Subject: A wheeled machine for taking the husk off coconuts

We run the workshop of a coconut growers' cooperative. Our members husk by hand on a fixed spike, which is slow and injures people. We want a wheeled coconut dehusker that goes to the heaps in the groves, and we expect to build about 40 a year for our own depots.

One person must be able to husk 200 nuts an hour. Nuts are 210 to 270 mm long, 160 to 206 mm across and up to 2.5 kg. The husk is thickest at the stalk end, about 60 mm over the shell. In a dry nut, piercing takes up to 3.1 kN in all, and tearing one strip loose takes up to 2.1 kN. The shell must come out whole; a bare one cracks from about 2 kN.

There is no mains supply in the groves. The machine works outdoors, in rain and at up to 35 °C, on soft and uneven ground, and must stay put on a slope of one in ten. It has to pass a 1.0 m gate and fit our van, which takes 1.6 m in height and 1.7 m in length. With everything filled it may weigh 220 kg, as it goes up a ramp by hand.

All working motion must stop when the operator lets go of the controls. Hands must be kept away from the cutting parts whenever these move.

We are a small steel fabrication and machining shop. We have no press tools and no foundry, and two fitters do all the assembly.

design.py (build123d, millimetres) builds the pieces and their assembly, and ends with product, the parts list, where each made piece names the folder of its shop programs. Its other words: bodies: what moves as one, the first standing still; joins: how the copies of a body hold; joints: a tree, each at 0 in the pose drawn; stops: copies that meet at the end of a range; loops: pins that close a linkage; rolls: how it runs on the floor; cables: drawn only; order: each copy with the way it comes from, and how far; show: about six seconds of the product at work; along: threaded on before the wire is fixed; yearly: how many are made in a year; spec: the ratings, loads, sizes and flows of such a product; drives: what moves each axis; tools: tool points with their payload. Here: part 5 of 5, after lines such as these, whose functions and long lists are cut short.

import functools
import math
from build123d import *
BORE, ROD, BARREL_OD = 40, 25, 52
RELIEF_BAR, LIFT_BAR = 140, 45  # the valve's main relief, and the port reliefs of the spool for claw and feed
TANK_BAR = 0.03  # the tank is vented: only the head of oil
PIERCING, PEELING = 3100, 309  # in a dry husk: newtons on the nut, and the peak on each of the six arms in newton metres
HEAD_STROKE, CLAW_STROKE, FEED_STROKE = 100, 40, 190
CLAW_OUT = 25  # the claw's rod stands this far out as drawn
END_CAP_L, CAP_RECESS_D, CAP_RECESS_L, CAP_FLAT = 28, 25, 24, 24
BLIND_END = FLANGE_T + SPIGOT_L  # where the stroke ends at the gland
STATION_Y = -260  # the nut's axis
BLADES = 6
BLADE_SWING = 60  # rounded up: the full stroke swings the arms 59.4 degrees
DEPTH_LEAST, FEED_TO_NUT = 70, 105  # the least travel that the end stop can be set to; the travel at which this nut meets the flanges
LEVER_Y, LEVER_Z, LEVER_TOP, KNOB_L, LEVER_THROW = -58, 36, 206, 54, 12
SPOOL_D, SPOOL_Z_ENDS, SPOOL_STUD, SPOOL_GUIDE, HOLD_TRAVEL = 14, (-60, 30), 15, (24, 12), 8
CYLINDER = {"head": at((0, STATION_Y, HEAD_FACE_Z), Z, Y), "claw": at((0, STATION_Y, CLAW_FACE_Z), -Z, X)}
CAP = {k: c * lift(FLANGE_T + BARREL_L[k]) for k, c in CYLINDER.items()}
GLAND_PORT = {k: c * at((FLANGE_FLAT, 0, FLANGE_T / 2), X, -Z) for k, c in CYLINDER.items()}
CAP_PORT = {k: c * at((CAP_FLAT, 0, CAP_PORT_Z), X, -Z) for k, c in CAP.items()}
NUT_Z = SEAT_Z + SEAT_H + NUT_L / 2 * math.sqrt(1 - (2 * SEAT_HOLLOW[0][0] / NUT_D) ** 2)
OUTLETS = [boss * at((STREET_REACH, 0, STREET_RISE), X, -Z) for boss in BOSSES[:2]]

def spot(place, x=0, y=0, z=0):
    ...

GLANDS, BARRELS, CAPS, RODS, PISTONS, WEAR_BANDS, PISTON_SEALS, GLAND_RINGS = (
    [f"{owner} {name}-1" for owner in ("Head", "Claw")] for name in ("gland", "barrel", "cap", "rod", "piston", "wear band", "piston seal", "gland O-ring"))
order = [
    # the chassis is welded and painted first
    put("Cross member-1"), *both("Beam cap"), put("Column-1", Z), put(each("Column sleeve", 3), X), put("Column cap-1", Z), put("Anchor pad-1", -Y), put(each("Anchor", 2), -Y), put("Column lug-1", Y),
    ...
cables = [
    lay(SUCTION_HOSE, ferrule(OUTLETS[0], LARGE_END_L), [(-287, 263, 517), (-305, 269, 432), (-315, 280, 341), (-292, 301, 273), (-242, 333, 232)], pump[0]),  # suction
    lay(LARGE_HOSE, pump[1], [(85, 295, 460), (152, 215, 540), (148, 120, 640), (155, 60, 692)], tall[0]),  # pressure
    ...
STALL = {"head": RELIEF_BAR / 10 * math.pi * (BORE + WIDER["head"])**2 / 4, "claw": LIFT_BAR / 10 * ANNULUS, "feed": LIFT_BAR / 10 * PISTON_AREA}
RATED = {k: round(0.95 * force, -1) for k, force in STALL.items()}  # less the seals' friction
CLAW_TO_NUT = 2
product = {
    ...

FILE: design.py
    "drives": [{"joint": "head", "by": [BARRELS[0], RODS[0]], "rated": RATED["head"], "peak": round(STALL["head"]), "speed": 94, "brake": True},
               {"joint": "claw", "by": [BARRELS[1], RODS[1]], "rated": RATED["claw"], "peak": round(STALL["claw"]), "speed": 60, "brake": True},
               {"joint": "feed", "by": ["Feed rod-1", "Feed barrel-1"], "rated": RATED["feed"], "peak": round(STALL["feed"]), "speed": 119, "brake": True},
               {"joint": "engine", "by": ["Engine-1", "Crankshaft-1"], "rated": 9.5, "peak": 10.3, "speed": 21600}],
    "tools": [{"on": "Seat cup-1", "at": [0, STATION_Y, round(NUT_Z)], "payload_kg": 2.5}],
    "rolls": {"along": [0, -1, 0], "wheels": [["left wheel", "Tyre-1"], ["right wheel", "Tyre-2"], ["castor wheel", "Castor wheel-1"]]},
    "cables": cables,
    "order": order,
    "show": [{"move": {"claw lever": -LEVER_THROW, "claw": CLAW_OUT - CLAW_STROKE, "engine": 360}, "seconds": 0.4},
             {"move": {"claw lever": LEVER_THROW, "claw": CLAW_TO_NUT, "engine": 720}, "seconds": 0.4},
             {"move": {"hold knob": HOLD_TRAVEL, "engine": 900}, "seconds": 0.2},
             {"move": {"feed": FEED_TO_NUT, "engine": 1800}, "seconds": 1},
             {"move": {"hold knob": 0, "claw lever": 0, "head lever": -LEVER_THROW, "engine": 1980}, "seconds": 0.2},
             {"move": {"head": HEAD_STROKE, "engine": 2880}, "seconds": 1.1},
             {"move": {"head lever": 0, "hold knob": HOLD_TRAVEL, "claw lever": -LEVER_THROW, "engine": 3060}, "seconds": 0.2},
             {"move": {"feed": 0, "engine": 3600}, "seconds": 0.6},
             {"move": {"hold knob": 0, "claw lever": 0, "head lever": LEVER_THROW, "head": 0, "engine": 4230}, "seconds": 0.8},
             {"move": {"head lever": 0, "claw lever": -LEVER_THROW, "claw": CLAW_OUT - CLAW_STROKE, "engine": 4680}, "seconds": 0.5},
             {"move": {"claw lever": 0, "roll": 300}, "seconds": 1}],
    "spec": {"grams": 170000,
             "work": [{"drive": "head", "by": "fluid", "out": "blade 1", "travel": BLADE_SWING - 1, "newtons": 1000 * BLADES * PEELING, "rated": RATED["head"]}],  # all six arms at their peak
             "loads": [*[{"in": barrel_, "bar": RELIEF_BAR} for barrel_ in BARRELS], *[{"in": wall, "bar": TANK_BAR} for wall in ("Tank shell-1", "Hatch cover-1")],
                       {"joint": "feed", "newtons": PIERCING}, {"joint": "blade 1", "newton_metres": PEELING}],
             "flows": [{"of": "oil", "bar": TANK_BAR, "in": spot(OUTLETS[1], z=5), "out": spot(OUTLETS[0], z=5), "bore": 10},
                       *[{"of": "oil", "bar": RELIEF_BAR, "in": spot(GLAND_PORT[k], z=5), "out": spot(CYLINDER[k], x=(ROD + BORE) / 4, z=BLIND_END + 8), "bore": 2} for k in CYLINDER],
                       *[{"of": "oil", "bar": RELIEF_BAR, "in": spot(CAP_PORT[k], z=5), "out": spot(CAP[k], x=-(CAP_RECESS_D + 12) / 4, z=CAP_RECESS_L - 3), "bore": 2} for k in CYLINDER]]},
}
